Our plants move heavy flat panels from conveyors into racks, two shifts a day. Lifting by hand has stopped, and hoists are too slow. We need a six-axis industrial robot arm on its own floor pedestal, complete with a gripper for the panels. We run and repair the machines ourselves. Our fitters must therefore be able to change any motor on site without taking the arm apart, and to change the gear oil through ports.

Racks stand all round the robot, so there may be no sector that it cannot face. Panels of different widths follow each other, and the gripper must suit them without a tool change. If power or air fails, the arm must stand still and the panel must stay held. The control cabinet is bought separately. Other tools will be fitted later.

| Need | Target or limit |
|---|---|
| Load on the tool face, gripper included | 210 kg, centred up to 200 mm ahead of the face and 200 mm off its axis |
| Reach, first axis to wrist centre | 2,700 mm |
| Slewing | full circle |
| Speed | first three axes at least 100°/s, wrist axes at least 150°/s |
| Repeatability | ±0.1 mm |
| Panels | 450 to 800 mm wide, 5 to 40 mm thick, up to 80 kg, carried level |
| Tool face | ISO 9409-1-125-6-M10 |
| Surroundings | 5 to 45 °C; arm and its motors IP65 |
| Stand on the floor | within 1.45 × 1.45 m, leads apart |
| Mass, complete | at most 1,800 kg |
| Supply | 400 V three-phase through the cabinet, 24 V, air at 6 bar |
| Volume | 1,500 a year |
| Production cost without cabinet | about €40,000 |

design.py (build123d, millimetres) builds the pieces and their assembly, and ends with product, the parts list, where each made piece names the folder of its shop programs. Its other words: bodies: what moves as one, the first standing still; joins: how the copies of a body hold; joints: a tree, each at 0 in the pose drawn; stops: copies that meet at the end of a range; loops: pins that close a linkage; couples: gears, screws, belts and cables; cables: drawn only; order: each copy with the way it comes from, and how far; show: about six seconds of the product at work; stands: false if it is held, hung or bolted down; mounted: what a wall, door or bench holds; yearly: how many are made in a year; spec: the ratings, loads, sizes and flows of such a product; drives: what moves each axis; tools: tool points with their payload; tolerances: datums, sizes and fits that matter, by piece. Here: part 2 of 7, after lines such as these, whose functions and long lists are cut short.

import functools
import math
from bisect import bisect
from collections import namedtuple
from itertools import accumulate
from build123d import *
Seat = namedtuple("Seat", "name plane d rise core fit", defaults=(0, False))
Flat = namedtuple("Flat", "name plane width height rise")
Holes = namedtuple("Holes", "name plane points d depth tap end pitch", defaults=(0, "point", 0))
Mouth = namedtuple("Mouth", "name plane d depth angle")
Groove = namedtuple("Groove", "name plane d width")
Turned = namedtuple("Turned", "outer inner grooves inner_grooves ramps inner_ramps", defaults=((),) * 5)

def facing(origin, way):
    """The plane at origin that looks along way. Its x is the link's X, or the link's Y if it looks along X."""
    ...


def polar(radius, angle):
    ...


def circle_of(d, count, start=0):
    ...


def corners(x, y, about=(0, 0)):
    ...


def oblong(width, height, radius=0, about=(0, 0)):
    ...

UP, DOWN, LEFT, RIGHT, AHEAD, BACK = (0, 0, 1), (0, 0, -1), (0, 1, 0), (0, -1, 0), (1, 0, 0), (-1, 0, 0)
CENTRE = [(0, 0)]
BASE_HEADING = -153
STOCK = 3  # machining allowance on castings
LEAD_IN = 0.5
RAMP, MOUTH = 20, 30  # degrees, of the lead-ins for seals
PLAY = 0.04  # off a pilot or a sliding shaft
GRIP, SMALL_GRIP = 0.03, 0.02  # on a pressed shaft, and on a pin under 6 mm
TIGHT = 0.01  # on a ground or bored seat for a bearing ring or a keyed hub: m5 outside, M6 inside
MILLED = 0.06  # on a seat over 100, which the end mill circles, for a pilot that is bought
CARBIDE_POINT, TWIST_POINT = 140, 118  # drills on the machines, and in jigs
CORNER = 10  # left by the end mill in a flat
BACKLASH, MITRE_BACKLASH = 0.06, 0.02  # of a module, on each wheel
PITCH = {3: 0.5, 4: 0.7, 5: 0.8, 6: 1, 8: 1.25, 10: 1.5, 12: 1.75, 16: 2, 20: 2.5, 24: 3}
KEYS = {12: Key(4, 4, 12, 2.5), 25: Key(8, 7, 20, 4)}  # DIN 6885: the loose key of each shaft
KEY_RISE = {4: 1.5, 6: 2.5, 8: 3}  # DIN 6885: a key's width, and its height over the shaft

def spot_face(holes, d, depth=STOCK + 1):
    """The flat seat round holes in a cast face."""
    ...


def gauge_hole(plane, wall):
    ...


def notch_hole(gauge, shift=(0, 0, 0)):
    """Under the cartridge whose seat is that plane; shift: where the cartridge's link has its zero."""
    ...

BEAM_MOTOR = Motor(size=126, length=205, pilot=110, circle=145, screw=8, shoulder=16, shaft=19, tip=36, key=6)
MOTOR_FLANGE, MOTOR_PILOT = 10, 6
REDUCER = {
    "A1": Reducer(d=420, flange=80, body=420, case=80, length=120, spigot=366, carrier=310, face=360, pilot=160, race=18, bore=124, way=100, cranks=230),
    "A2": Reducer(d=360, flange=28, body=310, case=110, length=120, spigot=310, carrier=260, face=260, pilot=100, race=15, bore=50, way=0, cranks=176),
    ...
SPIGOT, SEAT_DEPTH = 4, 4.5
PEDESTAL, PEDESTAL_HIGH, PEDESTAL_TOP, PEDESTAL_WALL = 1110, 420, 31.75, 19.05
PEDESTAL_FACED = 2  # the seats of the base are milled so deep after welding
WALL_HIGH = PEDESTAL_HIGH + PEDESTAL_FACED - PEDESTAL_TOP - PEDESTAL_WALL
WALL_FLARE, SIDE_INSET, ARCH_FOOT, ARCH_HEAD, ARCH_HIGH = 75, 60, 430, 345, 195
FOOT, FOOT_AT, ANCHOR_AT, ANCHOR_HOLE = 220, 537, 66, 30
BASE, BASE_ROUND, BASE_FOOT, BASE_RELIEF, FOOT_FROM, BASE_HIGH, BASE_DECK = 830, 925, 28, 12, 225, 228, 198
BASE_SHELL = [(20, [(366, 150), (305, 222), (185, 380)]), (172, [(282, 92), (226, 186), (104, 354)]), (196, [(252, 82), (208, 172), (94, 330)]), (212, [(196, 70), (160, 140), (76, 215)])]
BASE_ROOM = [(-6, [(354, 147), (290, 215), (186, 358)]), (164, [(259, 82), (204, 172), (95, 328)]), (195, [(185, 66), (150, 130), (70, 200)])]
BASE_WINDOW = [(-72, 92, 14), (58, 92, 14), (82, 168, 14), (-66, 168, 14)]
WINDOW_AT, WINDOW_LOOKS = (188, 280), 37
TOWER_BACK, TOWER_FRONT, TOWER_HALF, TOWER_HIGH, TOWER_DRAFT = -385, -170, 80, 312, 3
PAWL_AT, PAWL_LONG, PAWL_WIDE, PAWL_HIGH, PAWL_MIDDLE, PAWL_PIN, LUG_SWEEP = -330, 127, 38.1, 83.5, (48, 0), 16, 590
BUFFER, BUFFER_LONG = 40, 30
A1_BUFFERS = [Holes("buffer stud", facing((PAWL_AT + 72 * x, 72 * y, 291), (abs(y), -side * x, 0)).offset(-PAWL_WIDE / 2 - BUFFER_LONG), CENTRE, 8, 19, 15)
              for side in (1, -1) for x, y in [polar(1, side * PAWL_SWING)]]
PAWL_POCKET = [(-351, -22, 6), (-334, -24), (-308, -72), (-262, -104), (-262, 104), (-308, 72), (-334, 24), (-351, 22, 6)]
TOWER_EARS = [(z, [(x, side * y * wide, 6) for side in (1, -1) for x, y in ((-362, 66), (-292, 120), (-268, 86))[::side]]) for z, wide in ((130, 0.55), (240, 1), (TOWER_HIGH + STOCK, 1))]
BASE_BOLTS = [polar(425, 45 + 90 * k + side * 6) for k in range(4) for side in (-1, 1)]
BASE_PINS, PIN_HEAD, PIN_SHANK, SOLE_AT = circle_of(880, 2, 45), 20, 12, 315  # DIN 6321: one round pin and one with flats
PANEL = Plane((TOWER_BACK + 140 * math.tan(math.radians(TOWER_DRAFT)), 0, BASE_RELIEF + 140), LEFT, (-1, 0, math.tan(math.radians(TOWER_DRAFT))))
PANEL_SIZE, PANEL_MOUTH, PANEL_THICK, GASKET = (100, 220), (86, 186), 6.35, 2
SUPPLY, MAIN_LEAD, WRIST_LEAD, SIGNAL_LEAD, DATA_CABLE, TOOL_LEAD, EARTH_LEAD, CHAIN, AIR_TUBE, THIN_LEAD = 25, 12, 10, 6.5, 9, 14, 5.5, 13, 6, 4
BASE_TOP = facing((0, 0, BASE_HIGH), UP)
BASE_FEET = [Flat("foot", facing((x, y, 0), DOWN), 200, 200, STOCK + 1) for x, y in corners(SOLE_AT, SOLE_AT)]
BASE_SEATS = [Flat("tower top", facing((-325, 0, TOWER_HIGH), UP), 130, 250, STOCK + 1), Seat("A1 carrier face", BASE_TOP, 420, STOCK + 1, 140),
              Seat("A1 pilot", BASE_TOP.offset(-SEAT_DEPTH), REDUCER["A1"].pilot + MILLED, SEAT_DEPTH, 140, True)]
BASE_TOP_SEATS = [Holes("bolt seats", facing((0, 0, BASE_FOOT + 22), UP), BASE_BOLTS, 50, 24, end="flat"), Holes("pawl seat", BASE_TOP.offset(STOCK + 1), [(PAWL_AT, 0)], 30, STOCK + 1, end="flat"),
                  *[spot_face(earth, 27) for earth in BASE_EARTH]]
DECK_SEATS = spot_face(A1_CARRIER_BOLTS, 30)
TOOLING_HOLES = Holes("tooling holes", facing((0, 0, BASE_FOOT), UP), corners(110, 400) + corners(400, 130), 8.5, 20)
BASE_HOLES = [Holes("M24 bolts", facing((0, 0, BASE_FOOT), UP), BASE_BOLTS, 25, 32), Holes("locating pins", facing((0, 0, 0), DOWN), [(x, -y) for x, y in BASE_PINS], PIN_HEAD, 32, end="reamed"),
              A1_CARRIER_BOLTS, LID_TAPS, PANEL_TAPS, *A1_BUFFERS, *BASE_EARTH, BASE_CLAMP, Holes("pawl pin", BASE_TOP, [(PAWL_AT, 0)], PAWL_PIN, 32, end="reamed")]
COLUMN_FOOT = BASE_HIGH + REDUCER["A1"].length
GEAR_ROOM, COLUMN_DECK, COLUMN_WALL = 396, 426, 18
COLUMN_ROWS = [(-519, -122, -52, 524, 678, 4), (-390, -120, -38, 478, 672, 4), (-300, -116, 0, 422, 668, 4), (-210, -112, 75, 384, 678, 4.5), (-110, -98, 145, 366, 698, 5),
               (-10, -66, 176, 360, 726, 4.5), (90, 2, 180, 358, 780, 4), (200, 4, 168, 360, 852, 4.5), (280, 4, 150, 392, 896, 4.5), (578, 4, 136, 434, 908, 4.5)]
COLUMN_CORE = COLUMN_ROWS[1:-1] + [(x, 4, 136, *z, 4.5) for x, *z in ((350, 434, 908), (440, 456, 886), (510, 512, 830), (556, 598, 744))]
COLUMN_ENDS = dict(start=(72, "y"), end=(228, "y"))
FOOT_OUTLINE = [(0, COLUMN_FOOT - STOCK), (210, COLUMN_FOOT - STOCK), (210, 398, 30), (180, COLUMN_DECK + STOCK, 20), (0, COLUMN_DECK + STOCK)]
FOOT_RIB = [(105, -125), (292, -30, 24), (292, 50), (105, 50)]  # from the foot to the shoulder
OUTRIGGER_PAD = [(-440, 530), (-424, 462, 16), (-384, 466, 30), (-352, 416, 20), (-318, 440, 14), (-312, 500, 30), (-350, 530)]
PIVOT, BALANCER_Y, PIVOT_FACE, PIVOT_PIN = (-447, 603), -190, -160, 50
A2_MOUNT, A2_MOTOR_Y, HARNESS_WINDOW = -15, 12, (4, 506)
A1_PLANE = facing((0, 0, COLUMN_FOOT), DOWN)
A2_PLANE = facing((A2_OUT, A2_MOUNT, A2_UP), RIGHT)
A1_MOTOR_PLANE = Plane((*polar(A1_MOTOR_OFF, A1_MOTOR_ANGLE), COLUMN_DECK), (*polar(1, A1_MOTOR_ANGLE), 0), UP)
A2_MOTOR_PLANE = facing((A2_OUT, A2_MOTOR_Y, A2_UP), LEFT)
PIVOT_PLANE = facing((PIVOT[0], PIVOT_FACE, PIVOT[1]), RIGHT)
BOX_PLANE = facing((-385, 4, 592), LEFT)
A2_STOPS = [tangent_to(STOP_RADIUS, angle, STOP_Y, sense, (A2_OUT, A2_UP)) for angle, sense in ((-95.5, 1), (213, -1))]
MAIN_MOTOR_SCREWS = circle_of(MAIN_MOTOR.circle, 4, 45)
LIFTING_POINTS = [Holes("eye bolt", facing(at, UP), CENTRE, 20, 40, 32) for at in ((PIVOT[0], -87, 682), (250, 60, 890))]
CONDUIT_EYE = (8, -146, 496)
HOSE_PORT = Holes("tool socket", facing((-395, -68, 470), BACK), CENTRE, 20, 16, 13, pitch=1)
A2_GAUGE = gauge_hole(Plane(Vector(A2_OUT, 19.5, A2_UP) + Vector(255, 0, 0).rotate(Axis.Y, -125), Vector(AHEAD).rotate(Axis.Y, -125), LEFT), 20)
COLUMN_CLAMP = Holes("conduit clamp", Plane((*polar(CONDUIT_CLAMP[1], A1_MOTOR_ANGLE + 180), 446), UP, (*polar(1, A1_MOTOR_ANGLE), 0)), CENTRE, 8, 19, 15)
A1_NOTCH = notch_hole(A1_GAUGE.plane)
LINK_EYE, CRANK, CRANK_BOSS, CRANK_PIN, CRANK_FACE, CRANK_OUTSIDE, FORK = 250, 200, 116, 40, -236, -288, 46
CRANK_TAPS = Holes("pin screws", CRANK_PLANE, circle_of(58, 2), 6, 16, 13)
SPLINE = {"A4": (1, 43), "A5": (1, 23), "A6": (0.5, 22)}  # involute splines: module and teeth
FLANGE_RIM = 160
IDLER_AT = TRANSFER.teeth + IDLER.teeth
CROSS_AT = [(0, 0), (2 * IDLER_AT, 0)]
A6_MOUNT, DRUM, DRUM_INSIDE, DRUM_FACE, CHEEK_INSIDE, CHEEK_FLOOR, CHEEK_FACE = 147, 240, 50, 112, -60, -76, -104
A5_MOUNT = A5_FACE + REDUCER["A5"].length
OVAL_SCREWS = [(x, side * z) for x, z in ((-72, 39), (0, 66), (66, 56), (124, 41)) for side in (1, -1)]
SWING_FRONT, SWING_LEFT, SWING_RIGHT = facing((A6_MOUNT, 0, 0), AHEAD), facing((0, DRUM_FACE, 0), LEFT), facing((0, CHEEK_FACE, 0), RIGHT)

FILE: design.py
A5_SHOULDER, POCKET_FLOOR = facing((0, A5_MOUNT - REDUCER["A5"].flange, 0), LEFT), facing((0, CHEEK_FLOOR, 0), RIGHT)
SWING_FRONT_SEATS = [Seat("A6 case face", SWING_FRONT, 260, STOCK + 1, 130), Seat("A6 spigot seat", SWING_FRONT.offset(-SEAT_DEPTH), REDUCER["A6"].spigot + MILLED, SEAT_DEPTH + STOCK, 40, True)]
SWING_LEFT_SEATS = [Seat("round cover face", SWING_LEFT, 260, STOCK + 1, 190), Seat("A5 flange recess", A5_SHOULDER, REDUCER["A5"].d + 1, 15, 170, True),
                    Seat("A5 case bore", facing((0, DRUM_INSIDE - 1, 0), LEFT), REDUCER["A5"].body + MILLED, 48, 172, True)]
SWING_RIGHT_SEATS = [Flat("oval cover face", facing((26, CHEEK_FACE, 0), RIGHT), 280, 220, STOCK + 1), Seat("idler seat", facing((IDLER_AT, CHEEK_FLOOR, 0), RIGHT), 24, STOCK + 1),
                     *[Seat("cartridge seat", facing((x, CHEEK_FLOOR, 0), RIGHT), 59, STOCK + 1, 30) for x, _ in CROSS_AT],
                     Seat("trunnion bore", facing((0, CHEEK_INSIDE + 1, 0), RIGHT), 40 + PLAY, 17, 30, True), Seat("cartridge bore", facing((CROSS_AT[1][0], -44, 0), RIGHT), 40 + PLAY, 32, 30, True)]
A6_CASE_TAPS = Holes("A6 case screws", SWING_FRONT, [polar(82.5, side + a) for side in (90, 270) for a in (-60, -45, -30, 30, 45, 60)], 6, 19.5, 16.5)
A6_DOWELS = Holes("A6 case dowels", SWING_FRONT, circle_of(167, 2, 52.5), 8, 12, end="reamed")  # between two screws, in the thick corners of the casting
A6_PLUGS = [Holes("A6 oil plug", facing((130, 0, 80 * way[2]), way), CENTRE, 10, 60, 9, pitch=1) for way in (UP, DOWN)]
A5_CASE_TAPS, A5_HEADS_SUNK = Holes("A5 case screws", A5_SHOULDER, circle_of(197, 16), 8, 25, 21), 8.5
ROUND_COVER_TAPS = Holes("round cover screws", SWING_LEFT, circle_of(224, 8, 22.5), 5, 15, 12)
OVAL_TAPS = Holes("oval cover screws", SWING_RIGHT, OVAL_SCREWS, 5, 13, 10)
CARTRIDGE_SCREWS = circle_of(49, 4, 45)
CARTRIDGE_TAPS = Holes("cartridge screws", POCKET_FLOOR, [(x + u, v) for x, _ in CROSS_AT for u, v in CARTRIDGE_SCREWS], 4, 8.5, 7.2)
IDLER_SHANK, IDLER_GRIP = 16, 0.04  # u6, which stays tight in the warm casting
IDLER_HOLE = Holes("idler pin", POCKET_FLOOR, [(IDLER_AT, 0)], IDLER_SHANK, 17, end="reamed")
A5_GAUGE = gauge_hole(facing((-134, DRUM_INSIDE + 21.5, 0), LEFT), 21.5)
A5_NOTCH = notch_hole(A5_GAUGE.plane)
A6_NOTCH, A6_NOTCH_LONG = Plane((FLANGE_RIM / 2, 0, -16), UP, AHEAD), 6  # milled into the back of the flange's rim
CARTRIDGE = Turned([(40 + TIGHT, 28.5, 76), (58, 76, 80)], [(28 - TIGHT, 28.5, 36), (24, 36, 72), (28 - TIGHT, 72, 80)], [(37, 66, 68.8)])
CARTRIDGE_HOLES = Holes("screws", Plane.XY.offset(80), CARTRIDGE_SCREWS, 4.5, 5)
CROSS_SHAFT, CROSS_KEYS = Turned([(12 + TIGHT, 13, 36), (15.875, 36, 72), (12 + TIGHT, 72, 100.5)], [], [(11.5, 97, 98.1)]), [(12, 21), (12, 88.5)]
TRANSFER_BLANK = Turned([(17, 80, 81), (20, 81, 85), (48, 85, 97)], [(12, 80, 97)])
IDLER_BLANK = Turned([(68, 85.5, 96.5)], [(26, 85.5, 87), (30 - TIGHT, 87, 96.5)])
IDLER_PIN = Turned([(IDLER_SHANK + IDLER_GRIP, 62, 76), (19, 76, 87), (10 + TIGHT, 87, 99.5)], [], [(9.6, 96, 97.1)])
ROUND_COVER, COVER_BEVEL = Turned([(DRUM - 2, 0, 12)], [(REDUCER["A5"].d + 3 * PLAY, 0, 6)]), 4
ROUND_COVER_HOLES = [Holes("head seats", Plane.XY.offset(12), ROUND_COVER_TAPS.points, 10, 6, end="flat"), Holes("screws", Plane.XY.offset(6), ROUND_COVER_TAPS.points, 5.5, 7)]
ROUND_GASKET = (ROUND_COVER.outer[0][0], REDUCER["A5"].d + 2)
COVER_PLUG = Holes("wrist oil plug", Plane.XY.offset(12), [(-72, 0)], 10, 11, 9, pitch=1)
TOOL_FLANGE = Turned([(FLANGE_RIM, -16, 0)], [(REDUCER["A6"].pilot, -16, -8), (80, -8, 0)], [(FLANGE_RIM - 2, -7.6, -6)])  # ISO 9409-1-125-6-M10
TOOL_TAPS = Holes("tool screws", Plane.XY, circle_of(125, 6, 30), 10, 22, 19)
TOOL_PIN = Holes("tool pin", Plane.XY, [(62.5, 0)], 10, 17, end="reamed")
A6_CARRIER_BOLTS = Holes("A6 carrier screws", Plane.XY.offset(-8.5), [polar(49, group + a) for group in range(0, 360, 60) for a in (-12, 12)], 9, 8.5)
FLANGE_HOLES = [Holes("head seats", Plane.XY, A6_CARRIER_BOLTS.points, 14, 8.5, end="flat"), A6_CARRIER_BOLTS, TOOL_TAPS, TOOL_PIN]

# ---------------------------------------------------------------- counterbalance: on its rear pivot, Z toward the rod eye, Y to the left, X down
BORE, ROD, REAR_EYE_WIDE, EYE_NOSE, PIVOT_BEARING = 60, 36, 44, 68, 16
REAR_EYE = [(-70, -70, 69), (70, -70, 69), (70, 38, 69), (28, EYE_NOSE), (-28, EYE_NOSE), (-70, 38, 69)]
HEAD_FROM, HEAD_TO, HEAD_SIZE, GALLERY, BOTTLE_AT, BOTTLE = 338, 383, (256, 100), 364, 104, 126
HEAD_SHAPE = [(i * x, j * y, 6) for i, j in corners(1, 1) for x, y in ((HEAD_SIZE[0] / 2, 14), (88, HEAD_SIZE[1] / 2))[::i * j]]
BARREL_TO, GLAND_BORE, GLAND_FROM, GLAND_FACE, GLAND_TO = HEAD_FROM + 20, 63, HEAD_TO - 14, HEAD_TO + 16, HEAD_TO + 38
# The piston's seal passes the head and its galleries with room to spare, and is first squeezed on the barrel's ramp
BARREL = Turned([(76.2, 80, HEAD_FROM), (74 - PLAY, HEAD_FROM, BARREL_TO)], [(BORE, 80, BARREL_TO)], inner_ramps=[(BARREL_TO, 4.5)])
BARREL_END = Turned([(96, EYE_NOSE, 80), (BORE - PLAY, 80, 83)])  # it stands out round barrel and eye for fillet welds of 8
BREATHER_PORT = Holes("breather", facing((48, 0, 74), AHEAD), CENTRE, 5, 26, 9)
BREATHER_WAY = Holes("air way", Plane.XY.offset(83), [(24, 0)], 4, 9)
GLAND_RING, ROD_SEAL, ROD_WIPER = (58.4, 372, 376), (46, 395, 403), (44, 414, 418)  # grooves
GLAND = Turned([(GLAND_BORE - PLAY, GLAND_FROM, HEAD_TO), (96, HEAD_TO, GLAND_FACE), (64, GLAND_FACE, GLAND_TO)], [(ROD + 0.1, GLAND_FROM, GLAND_TO)], [GLAND_RING], [ROD_SEAL, ROD_WIPER])
GLAND_TAPS = Holes("gland screws", Plane.XY.offset(HEAD_TO), circle_of(80, 6, 30), 8, 20, 16)
GLAND_HOLES = Holes("gland screws", Plane.XY.offset(GLAND_FACE), GLAND_TAPS.points, 9, GLAND_FACE - HEAD_TO + 1)
HEAD_BACK = facing((0, 0, HEAD_FROM), DOWN)
HEAD_SEATS = [Seat("barrel seat", HEAD_BACK.offset(HEAD_FROM - BARREL_TO), 74, BARREL_TO - HEAD_FROM, 0, True),
              Seat("gland bore", HEAD_BACK.offset(HEAD_FROM - HEAD_TO - 0.5), GLAND_BORE, HEAD_TO - BARREL_TO + 0.5, 0, True)]
HEAD_MOUTH = Mouth("mouth of the gland bore", GLAND_TAPS.plane, GLAND_BORE, 2.5, MOUTH)
BOTTLE_PORTS = Holes("accumulator ports", HEAD_BACK, circle_of(2 * BOTTLE_AT, 2), 18, 30, 16, pitch=1.5)
GALLERY_PLUGS = [Holes("gallery plug", facing((side * HEAD_SIZE[0] / 2, 0, GALLERY), (side, 0, 0)), CENTRE, 16, 18, 15, pitch=1.5) for side in (1, -1)]
GALLERIES = [Holes("oil gallery", plug.plane, CENTRE, 10, (HEAD_SIZE[0] - BORE) / 2 + 3) for plug in GALLERY_PLUGS]
# Filled at 20 degrees C it holds 200 bar at full stretch, and 217 at 45 degrees; the bursting disc opens at the accumulators' 330.
GAUGE_PORT, BURST_PORT = [Holes(name, facing((side * 72, -HEAD_SIZE[1] / 2, GALLERY), RIGHT), CENTRE, 12, 48, 14, pitch=1.5) for name, side in (("gauge port", -1), ("bursting disc port", 1))]
EYE_SIDE = facing((0, -REAR_EYE_WIDE / 2, 0), RIGHT)
EYE_SEATS = [Seat("bearing seat", EYE_SIDE.offset(-36), 90 - TIGHT, 36, 0, True), Seat("shoulder bore", EYE_SIDE.offset(-REAR_EYE_WIDE - 0.5), 82, 8.5)]
EYE_GREASE = Holes("grease nipple", facing((70, 0, 0), AHEAD), CENTRE, 8, 27, 8, pitch=1)
EYE_TAPS = Holes("cap screws", EYE_SIDE, circle_of(112, 4, 45), 6, 16, 12)
EYE_CAP, EYE_CAP_HOLES = Turned([(89.8, -8, 0), (132, 0, 6)], [(82, -8, 0), (64, 0, 6)]), Holes("cap screws", Plane.XY.offset(6), EYE_TAPS.points, 6.6, 7)
REAR_PIN = Turned([(PIVOT_PIN + 2 * GRIP, -54, 0), (58, 0, PIVOT_BEARING), (PIVOT_PIN + TIGHT, PIVOT_BEARING, 43.5)])
REAR_PIN_TAP = Holes("retaining screw", Plane.XY.offset(43.5), CENTRE, 16, 34, 28)
# From here the rod eye is the zero.
ROD_THREADS = [(-516, -492), (-54, -78)]
PISTON_ROD = Turned([(24, -516, -488), (ROD, -488, -82), (24, -82, -54)], [], [(21.4, -492, -488), (21.4, -82, -78)], ramps=[(-82, 5)])
SEAL_GROOVE, GUIDE_GROOVE = (50, -508, -500), (57, -497.5, -487.8)  # ISO 5597
PISTON_BACK, PISTON_FACE = -516, -485
PISTON = Turned([(BORE - 0.4, PISTON_BACK, PISTON_FACE)], [(24, PISTON_BACK, -492), (25.4, -492, -488), (ROD + 0.1, -488, PISTON_FACE)], [SEAL_GROOVE, GUIDE_GROOVE])
# From eye to eye. The forward buffer of A2 touches at 830.5, and is pressed flat before the piston meets the gland.
SHORTEST, LONGEST = BARREL_END.outer[-1][2] - PISTON_BACK, GLAND_FROM - PISTON_FACE
ROD_PITCH, ROD_EYE, ROD_EYE_WIDE = 1.5, [(46, 46, 45), (-46, 46, 45), (-46, -20, 45), (-22, -82), (22, -82), (46, -20, 45)], 38
ROD_EYE_TAP = Holes("rod thread", facing((0, 0, -82), DOWN), CENTRE, 24, 37, 31, pitch=ROD_PITCH)
ROD_EYE_SEAT = Seat("bearing seat", facing((0, ROD_EYE_WIDE / 2 + 0.5, 0), RIGHT), 68 - GRIP, ROD_EYE_WIDE + 0.5, 0, True)
FRONT_PIN, FRONT_PIN_HOLES = Turned([(CRANK_PIN - TIGHT, -92, 0), (72, 0, 6)]), Holes("pin screws", Plane.XY.offset(6), CRANK_TAPS.points, 6.6, 7)
PIN_GREASE = [Holes("grease nipple", FRONT_PIN_HOLES.plane, CENTRE, 8, 54, 8, pitch=1), Holes("grease way", facing((0, CRANK_PIN / 2, CRANK_FACE - BALANCER_Y), LEFT), CENTRE, 4, 20)]

# ---------------------------------------------------------------- gripper: on the flange's face, X along the beam, Z toward the wrist
BEAM, BEAM_WIDE, BEAM_TOP, BEAM_BOTTOM, BEAM_ROOF, SCREW_Z = 1080, 120, -46, -146, -56, -84
BEAM_STOCK = 1  # on the lips and under the roof, for the milled seats
BEAM_HALF = [(60, BEAM_TOP, 2), (60, BEAM_BOTTOM - BEAM_STOCK, 2), (28, BEAM_BOTTOM - BEAM_STOCK, 1), (28, -132, 1), (52, -132, 4), (52, -67, 2), (44, -63, 2), (44, BEAM_ROOF - BEAM_STOCK, 2)]
BEAM_SECTION = BEAM_HALF + [(-y, z, r) for y, z, r in reversed(BEAM_HALF)]
SPOOL = Turned([(150, BEAM_TOP, 0), (80 - PLAY, 0, 6)], [(50, BEAM_TOP, 6)], [(100, -30, -14)])
SPOOL_UNDER = facing((0, 0, BEAM_TOP), DOWN)
SPOOL_BOLTS = Holes("tool screws", facing((0, 0, -14), DOWN), TOOL_TAPS.points, 11, 15)
SPOOL_TAPS = Holes("beam screws", SPOOL_UNDER, corners(38, 16), 10, 24, 19)
SPOOL_DOWELS = Holes("beam dowels", SPOOL_UNDER, circle_of(124, 2), 8, 12, end="reamed")
SPOOL_HOLES = [Holes("driver holes", SPOOL_UNDER, TOOL_TAPS.points, 18, 18), SPOOL_BOLTS, SPOOL_TAPS, SPOOL_DOWELS]
SPOOL_PIN = Holes("tool pin", Plane.XY, TOOL_PIN.points, 10, 15, end="reamed")
RAIL, RAIL_AT, RAIL_Y, RAIL_HIGH, CARRIAGE_AT = 460, 300, 44, 30, 385  # profile rail 20
RAIL_SCREWS = [-210 + 60 * k for k in range(8)]
CARRIAGE_SCREWS = corners(25, 16)
BLOCK_FROM, BLOCK_TO, BLOCK_WIDE, NUT_FROM, NUT_TO = 478, 494, 42, 365, 407
BLOCK_AT, NUT_AT = (BLOCK_FROM + BLOCK_TO) / 2, (NUT_FROM + NUT_TO) / 2
# The screw's right end is fixed in a preloaded pair of angular-contact bearings, back to back; its left bearing floats
THRUST_BEARING, THRUST_FROM, THRUST_TO, THRUST_WIDE, SCREW_END = (12, 32, 10), 490, 510, 50, 521
THRUST_AT = (BLOCK_FROM + THRUST_TO) / 2
BLOCK_SCREWS, THRUST_SCREWS = [(BLOCK_AT, y) for y in (14, -14)], [(THRUST_AT, y) for y in (18, -18)]
BEAM_UNDER, BEAM_OVER, BEAM_FRONT = facing((0, 0, BEAM_BOTTOM), DOWN), facing((0, 0, BEAM_TOP), UP), facing((0, -BEAM_WIDE / 2, 0), RIGHT)
RAIL_TAPS = Holes("rail screws", BEAM_UNDER, [(x + u, y) for x, y in corners(RAIL_AT, RAIL_Y) for u in RAIL_SCREWS], 5, 18, 16)
POST_TAPS = Holes("posts", BEAM_UNDER, corners(55, RAIL_Y), 6, 18, 16)
BEAM_BOLTS = Holes("adapter screws", BEAM_OVER, SPOOL_TAPS.points, 11, 11)
BLOCK_BOLTS = Holes("bearing block screws", BEAM_OVER, THRUST_SCREWS + [(-x, y) for x, y in BLOCK_SCREWS], 6.6, 11)
# One set-up mills the seats of rails, bearing blocks and screws. Each rail lies against the inner edge of its seat
RAIL_SEATS = [Flat("rail seat", facing((0, side * (RAIL_Y + 8), BEAM_BOTTOM), DOWN), BEAM + 40, 36, BEAM_STOCK + 0.5) for side in (1, -1)]
ROOF_SEATS = [Flat("seat under the roof", facing((x, 0, BEAM_ROOF), DOWN), long, 52, BEAM_STOCK + 0.5) for x, long in ((-BLOCK_AT, 40), (0, 110), (THRUST_AT, 56))]
BEAM_DOWELS = [Holes("dowels", BEAM_OVER, points, d, 13, end="reamed") for points, d in ((SPOOL_DOWELS.points, 8), (circle_of(2 * BLOCK_AT, 2), 6))]
DUCT_TAPS = Holes("duct screws", BEAM_OVER, [(120, -42), (440, -42)], 4, 11, 8)
VALVES_AT, VALVE_BODY = (-60, -74), (64, 30, 78)
VALVE_TAPS = Holes("valve block screws", BEAM_FRONT, [(VALVES_AT[0] + x, VALVES_AT[1]) for x in (-40, 40)], 5, 12, 10)
# Under the valves: x, y and the lead that each port takes
VALVE_PORTS, VALVE_PORT_END = {"air": (-42, -114, AIR_TUBE), "signals": (-60, -104, SIGNAL_LEAD), "sensor": (-42, -96, THIN_LEAD)}, -101
END_CLAMP_TAP = Holes("hose end clamp", Plane((20, -BEAM_WIDE / 2, -56), DOWN, RIGHT), CENTRE, 8, 15.5, 14)
LEAD_CLAMP_TAPS = Holes("lead clamps", Plane((0, BEAM_WIDE / 2, SCREW_Z), BACK, LEFT), [(170, 0), (440, 0)], 8, 13, 11)
SHELF_TAPS = Holes("shelf screws", BEAM_FRONT, [(-220, -104), (40, -104)], 5, 12, 10)
END_SCREWS = [(-52, -54), (52, -54), (-35, -139), (35, -139)]
END_TAPS = [Holes("end screws", Plane((side * BEAM / 2, 0, 0), (0, side, 0), (side, 0, 0)), END_SCREWS, 5, 14, 11) for side in (1, -1)]
END_CAP, MOUNT, MOUNT_SIZE = 4.76, 16, 130
MOUNT_FACE = Plane.XY.offset(MOUNT)
MOUNT_BORE = Seat("motor pilot", facing((0, SCREW_Z, MOUNT - MOTOR_PILOT - 0.5), UP), BEAM_MOTOR.pilot + MILLED, MOTOR_PILOT + 0.5, 0, True)
MOUNT_SEATS = [MOUNT_BORE, Seat("shaft hole", facing((0, SCREW_Z, -0.5), UP), 44, 10)]
MOUNT_TAPS = Holes("motor screws", MOUNT_FACE, [(u, v + SCREW_Z) for u, v in circle_of(BEAM_MOTOR.circle, 4, 45)], 8, 21, 19)
MOUNT_HOLES = [Holes("head seats", MOUNT_FACE, END_SCREWS, 9, 9, end="flat"), Holes("screws", MOUNT_FACE.offset(-9), END_SCREWS, 5.5, 8), MOUNT_TAPS]
BLOCK_SEATS = [Seat("bearing seat", facing((BLOCK_FROM + 9.5, 0, SCREW_Z), BACK), 28 + TIGHT, 9.5, 0, True), Seat("shaft hole", facing((BLOCK_TO + 0.5, 0, SCREW_Z), BACK), 22, 7)]
THRUST_FACE = facing((THRUST_TO, 0, SCREW_Z), AHEAD)
THRUST_SEATS = [Seat("bearing seat", THRUST_FACE.offset(THRUST_FROM - THRUST_TO), THRUST_BEARING[1] - TIGHT, THRUST_TO - THRUST_FROM, 0, True),
                Seat("shaft hole", THRUST_FACE.offset(BLOCK_FROM - THRUST_TO - 0.5), 26, THRUST_FROM - BLOCK_FROM + 1)]
THRUST_CAP_TAPS, THRUST_CAP_OUTLINE = Holes("cap screws", THRUST_FACE, corners(15.5, 15.5), 4, 11, 9), oblong(THRUST_WIDE, 44, 4)
BLOCK_TAPS = Holes("screws", facing((0, 0, BEAM_ROOF), UP), BLOCK_SCREWS, 6, 15, 12)
THRUST_TAPS = BLOCK_TAPS._replace(points=THRUST_SCREWS)
BLOCK_DOWEL = Holes("dowel", BLOCK_TAPS.plane, [(BLOCK_AT, 0)], 6, 9, end="reamed")
SLIDE_FROM, SLIDE_TO, SLIDE_WIDE, SLIDE_TOP, SLIDE_UNDER = 335, 532, 140, BEAM_BOTTOM - RAIL_HIGH, -191
HANGER_FROM, HANGER_TO, HANGER_WIDE, HANGER_END, TOE_TIP, TOE = 486, 502, 70, -366, 390, 9.53
HANGER_HEAD, HANGER_TAPER = SLIDE_UNDER - 30, HANGER_END + 25  # the back slants between these
CYLINDER_AT, CYLINDER, CYLINDER_LONG, JAW_STROKE = 451, 65.5, 95, 50  # ISO 21287, 50 x 50
AIR_PORTS, AIR_FITTING, CHECK_VALVE, PILOT_OUT, PILOT_LONG = (8.2, CYLINDER_LONG - 8.2), 18, 24, 8, 15
# A check valve in the cap end's own port keeps the jaw shut if the air fails or a tube is pulled; only air on the opening port unlocks it
CAP_PORT = Holes("cap end port", Plane((0, CYLINDER / 2, AIR_PORTS[0]), UP, LEFT), CENTRE, 5, 8, 6.5)
GRIP_PAD = 2  # rubber on jaw and toe: 4 x 1060 N x 0.6 holds 2540 N across the beam
JAW_BACK, JAW_THICK = facing((CYLINDER_AT, 0, SLIDE_UNDER - CYLINDER_LONG - 7), DOWN), 18
JAW_OUTLINE = oblong(2 * (HANGER_FROM - CYLINDER_AT) - 1, 30, 2)  # it presses in line with its rod, and the hanger keeps it from turning
JAW_HOLES = [Holes("head seat", JAW_BACK.offset(JAW_THICK), CENTRE, 17, 11, end="flat"), Holes("rod screw", JAW_BACK.offset(JAW_THICK - 11), CENTRE, 11, 8)]
SLIDE_OVER = facing((0, 0, SLIDE_TOP), UP)
HANGER_SCREWS, TOE_SCREWS = corners(14, 25, ((HANGER_FROM + SLIDE_TO) / 2, 0)), [((HANGER_FROM + HANGER_TO) / 2, y) for y in (-25, 25)]
HANGER_TAPS = [Holes("slide screws", facing((0, 0, SLIDE_UNDER), UP), HANGER_SCREWS, 8, 25, 21), Holes("toe screws", facing((0, 0, HANGER_END), DOWN), TOE_SCREWS, 6, 19, 15)]
HANGER_BOLTS = Holes("hanger screws", SLIDE_OVER.offset(-8), HANGER_SCREWS, 9, 8)
CYLINDER_SCREWS, BRACKET_SCREWS = corners(23.25, 23.25, (CYLINDER_AT, 0)), corners(13, 13, (NUT_AT, 0))
BRACKET_DOWELS = Holes("dowels", facing((0, 0, SLIDE_TOP), DOWN), [(NUT_AT, y) for y in (-13, 13)], 6, 9, end="reamed")
SLIDE_BOLTS = Holes("jaw unit screws", SLIDE_OVER.offset(-8), CYLINDER_SCREWS, 9, 8)
CARRIAGE_BOLTS = Holes("carriage screws", SLIDE_OVER, [(CARRIAGE_AT + u, side * RAIL_Y + v) for side in (1, -1) for u, v in CARRIAGE_SCREWS], 5.5, 16)
SLIDE_HOLES = [Holes("head seats", SLIDE_OVER, SLIDE_BOLTS.points, 14, 8, end="flat"), SLIDE_BOLTS, CARRIAGE_BOLTS, Holes("nut bracket screws", SLIDE_OVER, BRACKET_SCREWS, 6.6, 16),
               Holes("head seats", SLIDE_OVER, HANGER_SCREWS, 14, 8, end="flat"), HANGER_BOLTS, BRACKET_DOWELS._replace(plane=SLIDE_OVER, depth=17)]
NUT_FACE = facing((NUT_FROM, 0, SCREW_Z), BACK)
BRACKET_BORE = Seat("nut bore", NUT_FACE.offset(NUT_FROM - NUT_TO - 0.5), 28, NUT_TO - NUT_FROM + 0.5, 0, True)
NUT_TAPS = Holes("nut screws", NUT_FACE, circle_of(38, 4, 45), 5, 16, 12)
BRACKET_TAPS = Holes("slide screws", facing((0, 0, SLIDE_TOP), DOWN), BRACKET_SCREWS, 6, 16, 12)
POST, POST_D, SENSOR_PLATE, SENSOR = 68, 12, (150, 110, 9.53), 18
SHELF_FROM, SHELF_TO, SHELF_TOP, SHELF_LEG, SHELF_WALL = -250, 70, -90, 25.4, 3.2
SHELF_HOLES = Holes("screws", facing((0, SHELF_WALL, 0), LEFT), [(x, z - SHELF_TOP) for x, z in SHELF_TAPS.points], 5.5, 5)
MOUNT_OUTLINE, END_CAP_OUTLINE = oblong(MOUNT_SIZE, MOUNT_SIZE, 6, (0, SCREW_Z)), oblong(BEAM_WIDE, BEAM_TOP - BEAM_BOTTOM + BEAM_STOCK, 2, (0, (BEAM_TOP + BEAM_BOTTOM - BEAM_STOCK) / 2))
BLOCK_OUTLINE, BRACKET_OUTLINE = oblong(BLOCK_WIDE, 50, 0, (0, BEAM_ROOF - 25)), oblong(BLOCK_WIDE, 116, 0, (0, SLIDE_TOP + 58))
THRUST_OUTLINE = oblong(THRUST_WIDE, 50, 0, (0, BEAM_ROOF - 25))
SLIDE_OUTLINE = oblong(SLIDE_TO - SLIDE_FROM, SLIDE_WIDE, 6, ((SLIDE_FROM + SLIDE_TO) / 2, 0))
HANGER_SIDE = facing((0, HANGER_WIDE / 2, 0), RIGHT)
HANGER_OUTLINE = [(HANGER_FROM, SLIDE_UNDER), (HANGER_FROM, HANGER_END), (HANGER_TO, HANGER_END), (HANGER_TO, HANGER_TAPER, 40), (SLIDE_TO, HANGER_HEAD, 20), (SLIDE_TO, SLIDE_UNDER)]
TOE_OUTLINE, TOE_HOLES = oblong(HANGER_TO - TOE_TIP, HANGER_WIDE, 3, ((HANGER_TO + TOE_TIP) / 2, 0)), Holes("screws", Plane.XY.offset(TOE), TOE_SCREWS, 6.6, 11)
SENSOR_HOLES = [Holes("post screws", Plane.XY.offset(SENSOR_PLATE[2]), POST_TAPS.points, 6.6, 11), Holes("sensor", Plane.XY.offset(SENSOR_PLATE[2]), CENTRE, SENSOR, 15, 12, pitch=1)]


# ================================================================ lofted bodies
def section(x, y0, y1, z0, z1, n, mid, slope, side):
    """The outline across X at x: y0 to y1 wide at height mid, z0 to z1 high. n: 2 an ellipse, 3 full, 6 nearly square; (above, below) if they differ. Both halves lean in from mid by slope, the draft."""
    y, half, edges = (y0 + y1) / 2, (y1 - y0) / 2, []
    for high, power in zip((z1 - mid, z0 - mid), n if isinstance(n, tuple) else (n, n)):
        if abs(high) < 1e-6:
            edges.append(Edge.make_line((x, y1, mid), (x, y0, mid)))
            continue
        lean = min(slope * abs(high), 0.6 * half)
        turns = [k * math.pi / 400 for k in range(401)]
        rise = [abs(math.sin(t)) ** (2 / power) if 0 < k < 400 else 0 for k, t in enumerate(turns)]
        fine = [Vector(x, y + (half - lean * r) * math.copysign(abs(math.cos(t)) ** (2 / power), math.cos(t)), mid + high * r) for t, r in zip(turns, rise)]
        run = [0, *accumulate((b - a).length for a, b in zip(fine, fine[1:]))]
        spots = [(bisect(run, s := run[-1] * k / 12) - 1, s) for k in range(1, 12)]
        points = [fine[0], *(fine[i] + (fine[i + 1] - fine[i]) * ((s - run[i]) / (run[i + 1] - run[i])) for i, s in spots), fine[-1]]
        ways = [Vector(0, -lean, way * high).normalized() * (run[-1] / 12) for way in (1, -1)]
        edges.append(Edge.make_spline(points, ways, parameters=list(range(13)), scale=False))
    return Wire([edges[side < 0], Edge.make_line((x, y0, mid), (x, y1, mid))] if side else edges)


def rounded(s, depth, how):
    """Rows that close the end s over depth: a "dome", a barrel about "y" or "z" (which narrows at its tip, for draft), or "flat" with an edge of that radius."""
    x, y0, y1, z0, z1, n, mid = s
    y, out = (y0 + y1) / 2, []
    for f in (0.12, 0.2, 0.3, 0.4, 0.5, 0.6, 0.7, 0.8, 0.87, 0.93, 0.97, 0.99, 1):
        fy, fz = {"dome": (f, f), "y": (1, f), "z": (f, 1 - (1 - f) ** 4 * 1.3), "flat": (1, 1)}[how]
        edge = abs(depth) * (1 - f) * (how == "flat")
        out.append((x + depth * (1 - math.sqrt(1 - f * f)), y + (y0 - y) * fy + edge, y + (y1 - y) * fy - edge, mid + (z0 - mid) * fz + edge, mid + (z1 - mid) * fz - edge, n, mid))
    return out


def even(rows):
    """Rows at even steps, on curves that pass through the given ones and never overshoot them: a loft through uneven sections bulges."""
    flat = [(*r[:5], *(r[5] if isinstance(r[5], tuple) else (r[5], r[5])), r[6]) for r in rows]
    steps = [math.hypot(b[0] - a[0], max(abs(v - u) for u, v in zip(a[1:5], b[1:5]))) for a, b in zip(flat, flat[1:])]
    rates = [[(v - u) / h for u, v in zip(a, b)] for a, b, h in zip(flat, flat[1:], steps)]
    slopes = [rates[0], *([2 * p * q / (p + q) if p * q > 0 else 0 for p, q in zip(a, b)] for a, b in zip(rates, rates[1:])), rates[-1]]
    out, count = [], min(max(round(sum(steps) / 15), 20), 40)
    for i in range(count):
        s, k = i * sum(steps) / (count - 1), 0
        while k < len(steps) - 1 and s > steps[k]:
            s, k = s - steps[k], k + 1
        t, h = s / steps[k], steps[k]
        r = [(1 + 2 * t) * (1 - t) ** 2 * a + t * (1 - t) ** 2 * h * p + t * t * (3 - 2 * t) * b + t * t * (t - 1) * h * q for a, b, p, q in zip(flat[k], flat[k + 1], slopes[k], slopes[k + 1])]
        out.append((*r[:5], (r[5], r[6]), r[7]))
    return out


def laid(rows, wall, start, end, past):
    rows = [(*r[:5], r[5] if len(r) > 5 else 2.5, r[6] if len(r) > 6 else (r[3] + r[4]) / 2) for r in rows]
    if wall:
        slope = lambda k, i: (rows[min(k + 1, len(rows) - 1)][i] - rows[max(k - 1, 0)][i]) / (rows[min(k + 1, len(rows) - 1)][0] - rows[max(k - 1, 0)][0])
        rows = [(r[0], *(r[i] + wall * math.hypot(1, slope(k, i)) * (1 if i % 2 else -1) for i in range(1, 5)), *r[5:]) for k, r in enumerate(rows)]
    for way, how in ((1, start), (-1, end)):
        first, rest = (rows[0], rows[1:]) if way > 0 else (rows[-1], rows[-2::-1])
        first = (first[0] + way * (wall if how else -past * bool(wall)), *first[1:])
        rows = ((rounded(first, way * max(how[0] - wall, 1), how[1]) if how else [first]) + rest)[::way]
    return even(rows)


def body(rows, wall=0.0, start=None, end=None, side=0, past=1.0, draft=1.5, at=Plane.XY):
    """A smooth solid along X through rows (x, y0, y1, z0, z1, n, mid); n and mid may be left off; mid = z0 (a flat bottom) is for solid bodies with square or dome ends only.
    start, end: (depth, "dome", "y", "z" or "flat") closes that end inside the first or last x, round or with an edge radius, and the next row lies further in than depth; None cuts it square and leaves it open.
    With wall: the room inside, which runs past an open end. side: 1 or -1 gives only what lies above or below mid; a room then reaches 1 past it, so that a half shell is the one less the other. at: where X, Y and Z lie."""
    rows = [(*r[:6], r[6] - side * bool(wall)) for r in laid(rows, wall, start, end, past)]
    near = [(rows[max(k - 1, 0)], rows[min(k + 1, len(rows) - 1)]) for k in range(len(rows))]
    steep = [min(math.hypot(1, max(abs(b[1] - a[1]), abs(b[2] - a[2])) / (b[0] - a[0])), 4) for a, b in near]
    return Solid.make_loft([at * section(*r, math.tan(math.radians(draft)) * s, side) for r, s in zip(rows, steep)])


# ================================================================ features; each works on the part that is being built
CUT = Mode.SUBTRACT


def outline(plane, points):
    """A sketch of a polygon; a third number rounds that corner."""
    with BuildSketch(plane) as sketch:
        Polygon(*[p[:2] for p in points], align=None)
        for radius in sorted({p[2] for p in points if len(p) > 2}):
            sharp = {(vertex.X, vertex.Y): vertex for vertex in sketch.vertices()}
            fillet([sharp[min(sharp, key=lambda at: math.dist(at, p[:2]))] for p in points if len(p) > 2 and p[2] == radius], radius)
    return sketch.sketch


def slab(plane, points, height, mode=Mode.ADD, taper=0, edge=0):
    """An extruded outline; edge rounds both its rims."""
    solid = extrude(outline(plane, points), height, dir=plane.z_dir, taper=taper, mode=Mode.PRIVATE)
    if edge:
        solid = solid.solid().fillet(edge, [e for face in solid.faces().filter_by(plane) for e in face.edges()])
    add(solid, mode=mode)
    return solid


def spun(plane, points, mode=Mode.ADD):
    """An outline (radius, height) revolved about the plane's normal."""
    return revolve(outline(Plane(plane.origin, plane.x_dir, -plane.y_dir), points), Axis(plane.origin, plane.z_dir), mode=mode)


def disc(d, start, end, mode=Mode.ADD, plane=Plane.XY, bore=0, points=CENTRE):
    with BuildSketch(plane.offset(start)) as sketch:
        with Locations(*points):
            Circle(d / 2)
            if bore:
                Circle(bore / 2, mode=CUT)
    extrude(sketch.sketch, end - start, dir=plane.z_dir, mode=mode)


def hexagon(flats, start, end, mode=Mode.ADD):
    with BuildSketch(Plane.XY.offset(start)) as sketch:
        RegularPolygon(flats / 2, 6, major_radius=False)
    extrude(sketch.sketch, end - start, mode=mode)


def block(x, y, z, mode=Mode.ADD):
    """A box between pairs of limits."""
    slab(Plane.XY.offset(z[0]), [(x[0], y[0]), (x[1], y[0]), (x[1], y[1]), (x[0], y[1])], z[1] - z[0], mode)


def across(width):
    return (-width / 2, width / 2)


def pitch_of(holes):
    return holes.pitch or PITCH[holes.d]


def drill_of(holes):
    return round(holes.d - pitch_of(holes) + 0.01, 1) if holes.tap else holes.d


def cast_seats(d, depth, *sets):
    """Flats, left as cast, for studs and buffers."""
    machine(*[spot_face(holes, d, depth) for holes in sets])


def cutters(feature, drill_point):
    """What a seat, flat, groove, mouth or set of holes takes away."""
    if isinstance(feature, Flat):
        return [slab(feature.plane, oblong(feature.width, feature.height, CORNER), feature.rise, Mode.PRIVATE)]
    r = feature.d / 2
    if isinstance(feature, Seat):
        lead, left = LEAD_IN * feature.fit, max(feature.core / 2 - 2 * CORNER, 0)
        mouth = [(r, feature.rise - lead), (r + lead, feature.rise)] if lead else [(r, feature.rise)]
        return [spun(feature.plane, [(left, 0), (r, 0), *mouth, (left, feature.rise)], Mode.PRIVATE)]
    if isinstance(feature, Groove):
        return [spun(feature.plane, [(0, 0), (r, 0), (r, feature.width), (0, feature.width)], Mode.PRIVATE)]
    if isinstance(feature, Mouth):
        return [spun(feature.plane, [(0, 0), (r + feature.depth * math.tan(math.radians(feature.angle)), 0), (r, -feature.depth), (0, -feature.depth)], Mode.PRIVATE)]
    core = drill_of(feature) / 2
    point = core / math.tan(math.radians(drill_point / 2)) * (feature.end == "point")
    thread = [(r, -feature.tap), (core, -feature.tap)] if feature.tap else []
    hole = spun(Plane.XY, [(0, 0), (r, 0), *thread, (core, -feature.depth), (0, -feature.depth - point)], Mode.PRIVATE)
    return [place * hole for place in places(feature)]


def machine(*features, drill_point=CARBIDE_POINT):
    """Mills the seats, flats, grooves and mouths, and then drills the holes."""
    for drilling in (False, True):
        tools = [tool for feature in features if isinstance(feature, Holes) == drilling for tool in cutters(feature, drill_point)]
        if tools:
            add(tools, mode=CUT)


def places(holes, lift=0):
    return [holes.plane.location * Pos(x, y, lift) for x, y in holes.points]


def contour(steps, inside=False, bevel=LEAD_IN, ramps=()):
    """(radius, z) along the steps, with a lead-in on every edge that stands out; bevel is that of the last."""
    points, way, ramps = [], -1 if inside else 1, dict(ramps)
    for k, (d, start, end) in enumerate(steps):
        for z, sense, size in ((start, 1, LEAD_IN), (end, -1, bevel if k == len(steps) - 1 else LEAD_IN)):
            proud = way * (d - steps[k - sense][0]) / 2 if 0 <= k - sense < len(steps) else math.inf
            if z in ramps and proud > 0:
                points += [(d / 2 - way * min(proud, ramps[z] * math.tan(math.radians(RAMP))), z), (d / 2, z + sense * ramps[z])][::sense]
            else:
                points += [(d / 2 - way * size, z), (d / 2, z + sense * size)][::sense] if proud > 2 * LEAD_IN else [(d / 2, z)]
    return points[:1] + [b for a, b in zip(points, points[1:]) if math.dist(a, b) > 1e-6]


def turn(piece, bevel=LEAD_IN):
    """Revolves a turned piece about Z, bores it and cuts its grooves."""
    start, end = piece.outer[0][1], piece.outer[-1][2]
    spun(Plane.XY, [(0, start), *contour(piece.outer, False, bevel, piece.ramps), (0, end)])
    if piece.inner:
        d, _, floor = piece.inner[-1]
        wall = contour(piece.inner, True, ramps=piece.inner_ramps)
        spun(Plane.XY, [(0, start), *(wall if floor == end else [*wall[:-2], (d / 2, floor)]), (0, floor)], CUT)
    for d, start, end in piece.grooves:
        disc(2 * d, start, end, CUT, bore=d)
    for d, start, end in piece.inner_grooves:
        disc(d, start, end, CUT)


def flank(module, teeth, backlash, root, tip):
    """(radius, half the gap in degrees) up an involute flank of 20 degrees."""
    pitch = module * teeth / 2
    base = pitch * math.cos(math.radians(20))
    involute = lambda r: math.tan(a := math.acos(min(base / r, 1))) - a
    gap = lambda r: math.degrees((math.pi * module / 2 + backlash) / (2 * pitch) - involute(pitch) + involute(r))
    foot, top = pitch - root * module, pitch + tip * module
    start = max(base, foot + 0.3 * module)
    return [(foot, gap(foot) * 0.8), (start, gap(start)), ((start + top) / 2, gap((start + top) / 2)), (top, gap(top))]

def hob(gear, phase=0):
    """Cuts the tooth gaps; the first lies on +X."""
    side = flank(gear.module, gear.teeth, BACKLASH * gear.module, 1.25, 1.1)
    with BuildSketch(Plane.XY.offset(gear.start), mode=Mode.PRIVATE) as gap:
        with BuildLine():
            upper, lower = [[polar(r, way * a) for r, a in side] for way in (1, -1)]
            Polyline(upper[1], upper[0], lower[0], lower[1])
            ThreePointArc(*lower[1:])
            Polyline(lower[3], (side[3][0] + gear.module, 0), upper[3])
            ThreePointArc(*upper[1:])
        make_face()
    cutter = extrude(gap.sketch, gear.end - gear.start, dir=UP, mode=Mode.PRIVATE)
    with PolarLocations(0, gear.teeth, phase):
        add(cutter, mode=CUT)


def spline_bore(module, teeth, play):
    """The broach's outline for a hobbed shaft: eight points for each of the shaft's gaps."""
    side = flank(module, teeth, BACKLASH * module - play, 1.25, 1.1)
    return [polar(r, 360 * k / teeth + way * a) for k in range(teeth) for way in (-1, 1) for r, a in side[::way]]


def broach(axis, play, start, end):
    module, teeth = SPLINE[axis]
    points = spline_bore(module, teeth, play)
    with BuildLine(mode=Mode.PRIVATE) as tooth:
        Line(points[-1], points[0])
        ThreePointArc(*points[:3])
        Polyline(*points[2:6])
        ThreePointArc(*points[5:8])
    with BuildSketch(Plane.XY.offset(start)) as bore:
        make_face([edge.rotate(Axis.Z, 360 * k / teeth) for k in range(teeth) for edge in tooth.edges()])
    extrude(bore.sketch, end - start, dir=UP, mode=CUT)


def keyway_top(bore, width):
    return bore / 2 + KEY_RISE[width] + 0.3


def keyway(bore, width, start, end):
    block((0, keyway_top(bore, width)), across(width), (start, end), CUT)


def key_plane(shaft, middle):
    """The floor of the seat of a loose key."""
    return Plane((shaft / 2 - KEYS[shaft].seat, 0, middle), UP, AHEAD)


def key_shape(key, plane, mode):
    with BuildSketch(plane) as sketch:
        SlotOverall(key.length, key.width)
    extrude(sketch.sketch, key.height, mode=mode)


def key_seat(shaft, middle):
    key_shape(KEYS[shaft], key_plane(shaft, middle), CUT)


# ================================================================ pedestal
def arch(half_top, half_foot):
    return [(-half_foot, 0), (-ARCH_FOOT, 0), (-ARCH_HEAD, ARCH_HIGH, 20), (ARCH_HEAD, ARCH_HIGH, 20), (ARCH_FOOT, 0), (half_foot, 0), (half_top, WALL_HIGH), (-half_top, WALL_HIGH)]


SIDE_HALF = PEDESTAL / 2 - PEDESTAL_WALL
FRONT_WALL, SIDE_WALL = arch(PEDESTAL / 2, PEDESTAL / 2 + WALL_FLARE), arch(SIDE_HALF, SIDE_HALF)
GUSSET = [(0, 0), (WALL_FLARE + 10, 0), (10, WALL_HIGH + PEDESTAL_TOP), (0, WALL_HIGH + PEDESTAL_TOP)]
MOUNTING_FACE = Plane((0, 0, PEDESTAL_TOP - PEDESTAL_FACED), (*polar(1, BASE_HEADING), 0), UP)
PEDESTAL_SEATS = [Flat("seat of the base", MOUNTING_FACE.shift_origin(MOUNTING_FACE.from_local_coords(at)), 190, 190, PEDESTAL_FACED + 1) for at in corners(SOLE_AT, SOLE_AT)]
PEDESTAL_HOLES = [Holes("base bolts", MOUNTING_FACE, BASE_BOLTS, 24, 44, 39), Holes("locating pins", MOUNTING_FACE, BASE_PINS, PIN_SHANK, 34, end="reamed")]
PEDESTAL_TOOLING = Holes("tooling holes", Plane.XY.offset(PEDESTAL_TOP), circle_of(500, 8), 8.5, 34)
# They lie behind the gussets, or close under the top's overhang
WALL_TOOLING = Holes("tooling holes", Plane.XY.offset(PEDESTAL_WALL), [(side * (SIDE_HALF - SIDE_INSET + PEDESTAL_WALL / 2), WALL_HIGH - 22) for side in (1, -1)], 8.5, 21)


def make_pedestal_top():
    with BuildPart() as top:
        slab(Plane.XY, oblong(PEDESTAL, PEDESTAL), PEDESTAL_TOP)
        machine(PEDESTAL_TOOLING, *PEDESTAL_SEATS, *PEDESTAL_HOLES)
    return top.part


def make_pedestal_front():
    with BuildPart() as wall:
        slab(Plane.XY, FRONT_WALL, PEDESTAL_WALL)
        machine(WALL_TOOLING)
    return wall.part


def make_pedestal_side():
    with BuildPart() as wall:
        slab(Plane.XY, SIDE_WALL, PEDESTAL_WALL)
        machine(WALL_TOOLING)
    return wall.part


def make_pedestal_gusset():
    with BuildPart() as gusset:
        slab(Plane.XY, GUSSET, PEDESTAL_WALL)
    return gusset.part


def make_pedestal_foot():
    with BuildPart() as foot:
        slab(Plane.XY, oblong(FOOT, FOOT, 10), PEDESTAL_WALL)
        disc(ANCHOR_HOLE, 0, PEDESTAL_WALL, CUT, points=[(ANCHOR_AT, ANCHOR_AT)])
    return foot.part


# ================================================================ castings: each is its skin less its rooms, then machined
def flared(levels, radius):
    """A body through outlines that are given for one quarter."""
    sections = []
    for z, quarter in levels:
        half = quarter + [(-x, y) for x, y in reversed(quarter)]
        sections.append(outline(Plane.XY.offset(z), [(x, y, radius) for x, y in half + [(x, -y) for x, y in reversed(half)]]))
    loft(sections, ruled=True)


def window_planes():
    """Each looks out of the base; with the sense of its outline."""
    looks = polar(1, WINDOW_LOOKS)
    return [(Plane((i * WINDOW_AT[0], j * WINDOW_AT[1], 0), (-j * looks[1], i * looks[0], 0), (i * looks[0], j * looks[1], 0)), i * j) for i, j in corners(1, 1)]


@functools.cache
def base_skin():
    with BuildPart() as skin:
        disc(BASE_ROUND, -STOCK, BASE_FOOT)
        slab(Plane.XY.offset(-STOCK), oblong(BASE, BASE), BASE_FOOT + STOCK, Mode.INTERSECT)
        fillet(skin.edges().filter_by(Axis.Z), 40)
        fillet(skin.faces().sort_by(Axis.Z)[-1].edges(), 4)
        for size in ((2 * FOOT_FROM, BASE_ROUND), (BASE_ROUND, 2 * FOOT_FROM)):
            slab(Plane.XY.offset(-STOCK), oblong(*size), BASE_RELIEF + STOCK, CUT)
        flared(BASE_SHELL, 32)
        spun(Plane.XY, [(0, BASE_DECK), (194, BASE_DECK), (190, BASE_HIGH + STOCK), (0, BASE_HIGH + STOCK)])
        tower = oblong(TOWER_FRONT - TOWER_BACK, 2 * TOWER_HALF, 30, ((TOWER_FRONT + TOWER_BACK) / 2, 0))
        with BuildPart():
            slab(Plane.XY.offset(BASE_RELIEF), tower, TOWER_HIGH + STOCK - BASE_RELIEF, taper=TOWER_DRAFT)
            loft([outline(Plane.XY.offset(z), ears) for z, ears in TOWER_EARS], ruled=True)
            disc(LUG_SWEEP, BASE_HIGH - STOCK, TOWER_HIGH + 10, CUT)
            slab(BASE_TOP.offset(-STOCK), PAWL_POCKET, 100, CUT)
            for seat in A1_BUFFERS:
                slab(seat.plane, oblong(BUFFER + 4, 2 * BUFFER), BUFFER_LONG, CUT)
            disc(26, BASE_HIGH - STOCK, BASE_HIGH + STOCK, points=[(PAWL_AT, 0)])
        spun(A1_NOTCH.plane, [(0, -2), (11, -2, 2), (15, -50), (0, -50)])  # zeroing boss
    return skin.part


@functools.cache
def base_room():
    with BuildPart() as room:
        flared(BASE_ROOM, 20)
        disc(150, BASE_DECK - 20, BASE_HIGH + 10)
        for plane, sense in window_planes():
            slab(plane.offset(-70), [(sense * u, z, r) for u, z, r in BASE_WINDOW], 110)
        slab(PANEL.offset(-28), oblong(*PANEL_MOUTH, 10), 32)
        block((TOWER_BACK + 25, TOWER_FRONT), across(PANEL_MOUTH[0] - 4), (62, BASE_DECK - 12))
    return room.part


def make_base():
    with BuildPart() as base:
        add(base_skin())
        add(base_room(), mode=CUT)
        machine(*BASE_FEET, *BASE_SEATS, *BASE_TOP_SEATS, DECK_SEATS, TOOLING_HOLES, *BASE_HOLES, A1_NOTCH, drill_point=TWIST_POINT)
    return base.part


def column_bosses():
    """Foot, motor pad, shoulder boss and lifting points: solid inside the hull too."""
    spun(Plane.XY, FOOT_OUTLINE)
    loft([outline(A1_MOTOR_PLANE.offset(z), oblong(size, size, 24)) for z, size in ((-56, 150), (-26, 204), (STOCK, 204))], ruled=True)
    spun(A2_PLANE, [(0, STOCK), (180, STOCK), (184, -40), (150, -46), (0, -46)])
    for point in LIFTING_POINTS:
        spun(point.plane, [(0, 0), (24, 0, 2), (26, -50), (0, -50)])


def clamp_post(mode):
    slab(COLUMN_CLAMP.plane.offset(-26), oblong(50, 32, 8, (-9, 0)), 26, mode)


@functools.cache
def column_skin():
    with BuildPart() as skin:
        add(body(COLUMN_ROWS, draft=0, **COLUMN_ENDS))
        column_bosses()
        spun(PIVOT_PLANE, [(0, STOCK), (52, STOCK), (66, -44, 20), (66, -70), (0, -70)])
        slab(BOX_PLANE.offset(-70), oblong(104, 74, 12), 70 + STOCK)
        for stop in A2_STOPS:
            slab(Plane(stop.origin, LEFT, -stop.z_dir), oblong(110, 42, 8, (32, 0)), 52)
        slab(facing(CONDUIT_EYE, RIGHT), [(-46, -96), (46, -96), (44, 44, 40), (-44, 44, 40)], 20, edge=4)
        spun(facing(CONDUIT_EYE, RIGHT), [(0, -1), (38, -1), (31, 3, 8), (31, 17, 8), (38, 21), (0, 21)], CUT)
        slab(facing((84, 168, 545), LEFT), oblong(36, 60, 8), 26, edge=3)  # pad for the jaws of the mill
        disc(56, -100, 0, plane=HOSE_PORT.plane)
        slab(Plane.XY.offset(400), FOOT_RIB, 26, edge=8)
        slab(facing((0, -92, 0), RIGHT), OUTRIGGER_PAD, 31, edge=3)
        slab(A2_GAUGE.plane.offset(-18), [(-70, -26), (13, -12, 10), (13, 12, 10), (-70, 26)], 18)  # zeroing boss
        clamp_post(Mode.ADD)
    return skin.part


def core_section(x, y0, y1, z0, z1, n, wall):
    """Twelve corners inside a section of the hull."""
    full = lambda v: math.copysign(abs(v) ** (2 / n), v)
    points = [((y0 + y1) / 2 + ((y1 - y0) / 2 - wall) * full(u), (z0 + z1) / 2 + ((z1 - z0) / 2 - wall) * full(v)) for u, v in circle_of(2, 12, 15)]
    return outline(facing((x, 0, 0), AHEAD), points)


@functools.cache
def column_room():
    with BuildPart() as bosses:
        column_bosses()
    with BuildPart() as room:
        loft([core_section(*row, COLUMN_WALL) for row in COLUMN_CORE], ruled=True)
        add(bosses.part, mode=CUT)
        spun(A1_PLANE, [(0, 10), (179, 10), (179, COLUMN_FOOT - GEAR_ROOM, 4), (0, COLUMN_FOOT - GEAR_ROOM)])  # A1 gear room
        disc(68, -62, 10, plane=A1_MOTOR_PLANE)
        slab(A1_MOTOR_PLANE.offset(STOCK), oblong(232, 232, 30), 380)  # A1 motor well
        disc(106, GEAR_ROOM - 10, HARNESS_WINDOW[1])
        slab(facing((HARNESS_WINDOW[0], 10, HARNESS_WINDOW[1]), RIGHT), oblong(130, 160, 44), 130)
        spun(A2_MOTOR_PLANE, [(0, STOCK), (142, STOCK, 4), (146, 40), (164, 70), (166, 190), (0, 190)])  # A2 motor well
        disc(100, -40, 10, plane=A2_PLANE)
        spun(A2_PLANE, [(0, 10), (151, 10), (151, -SEAT_DEPTH - 0.5), (0, -SEAT_DEPTH - 0.5)])
        disc(30, -SEAT_DEPTH - 2, -1, CUT, A2_PLANE, points=MAIN_MOTOR_SCREWS)  # bosses keep the motor's screws out of the oil
        disc(42, -58, 10, plane=PIVOT_PLANE)
        disc(36, -110, -9, plane=HOSE_PORT.plane)
        clamp_post(CUT)
    return room.part
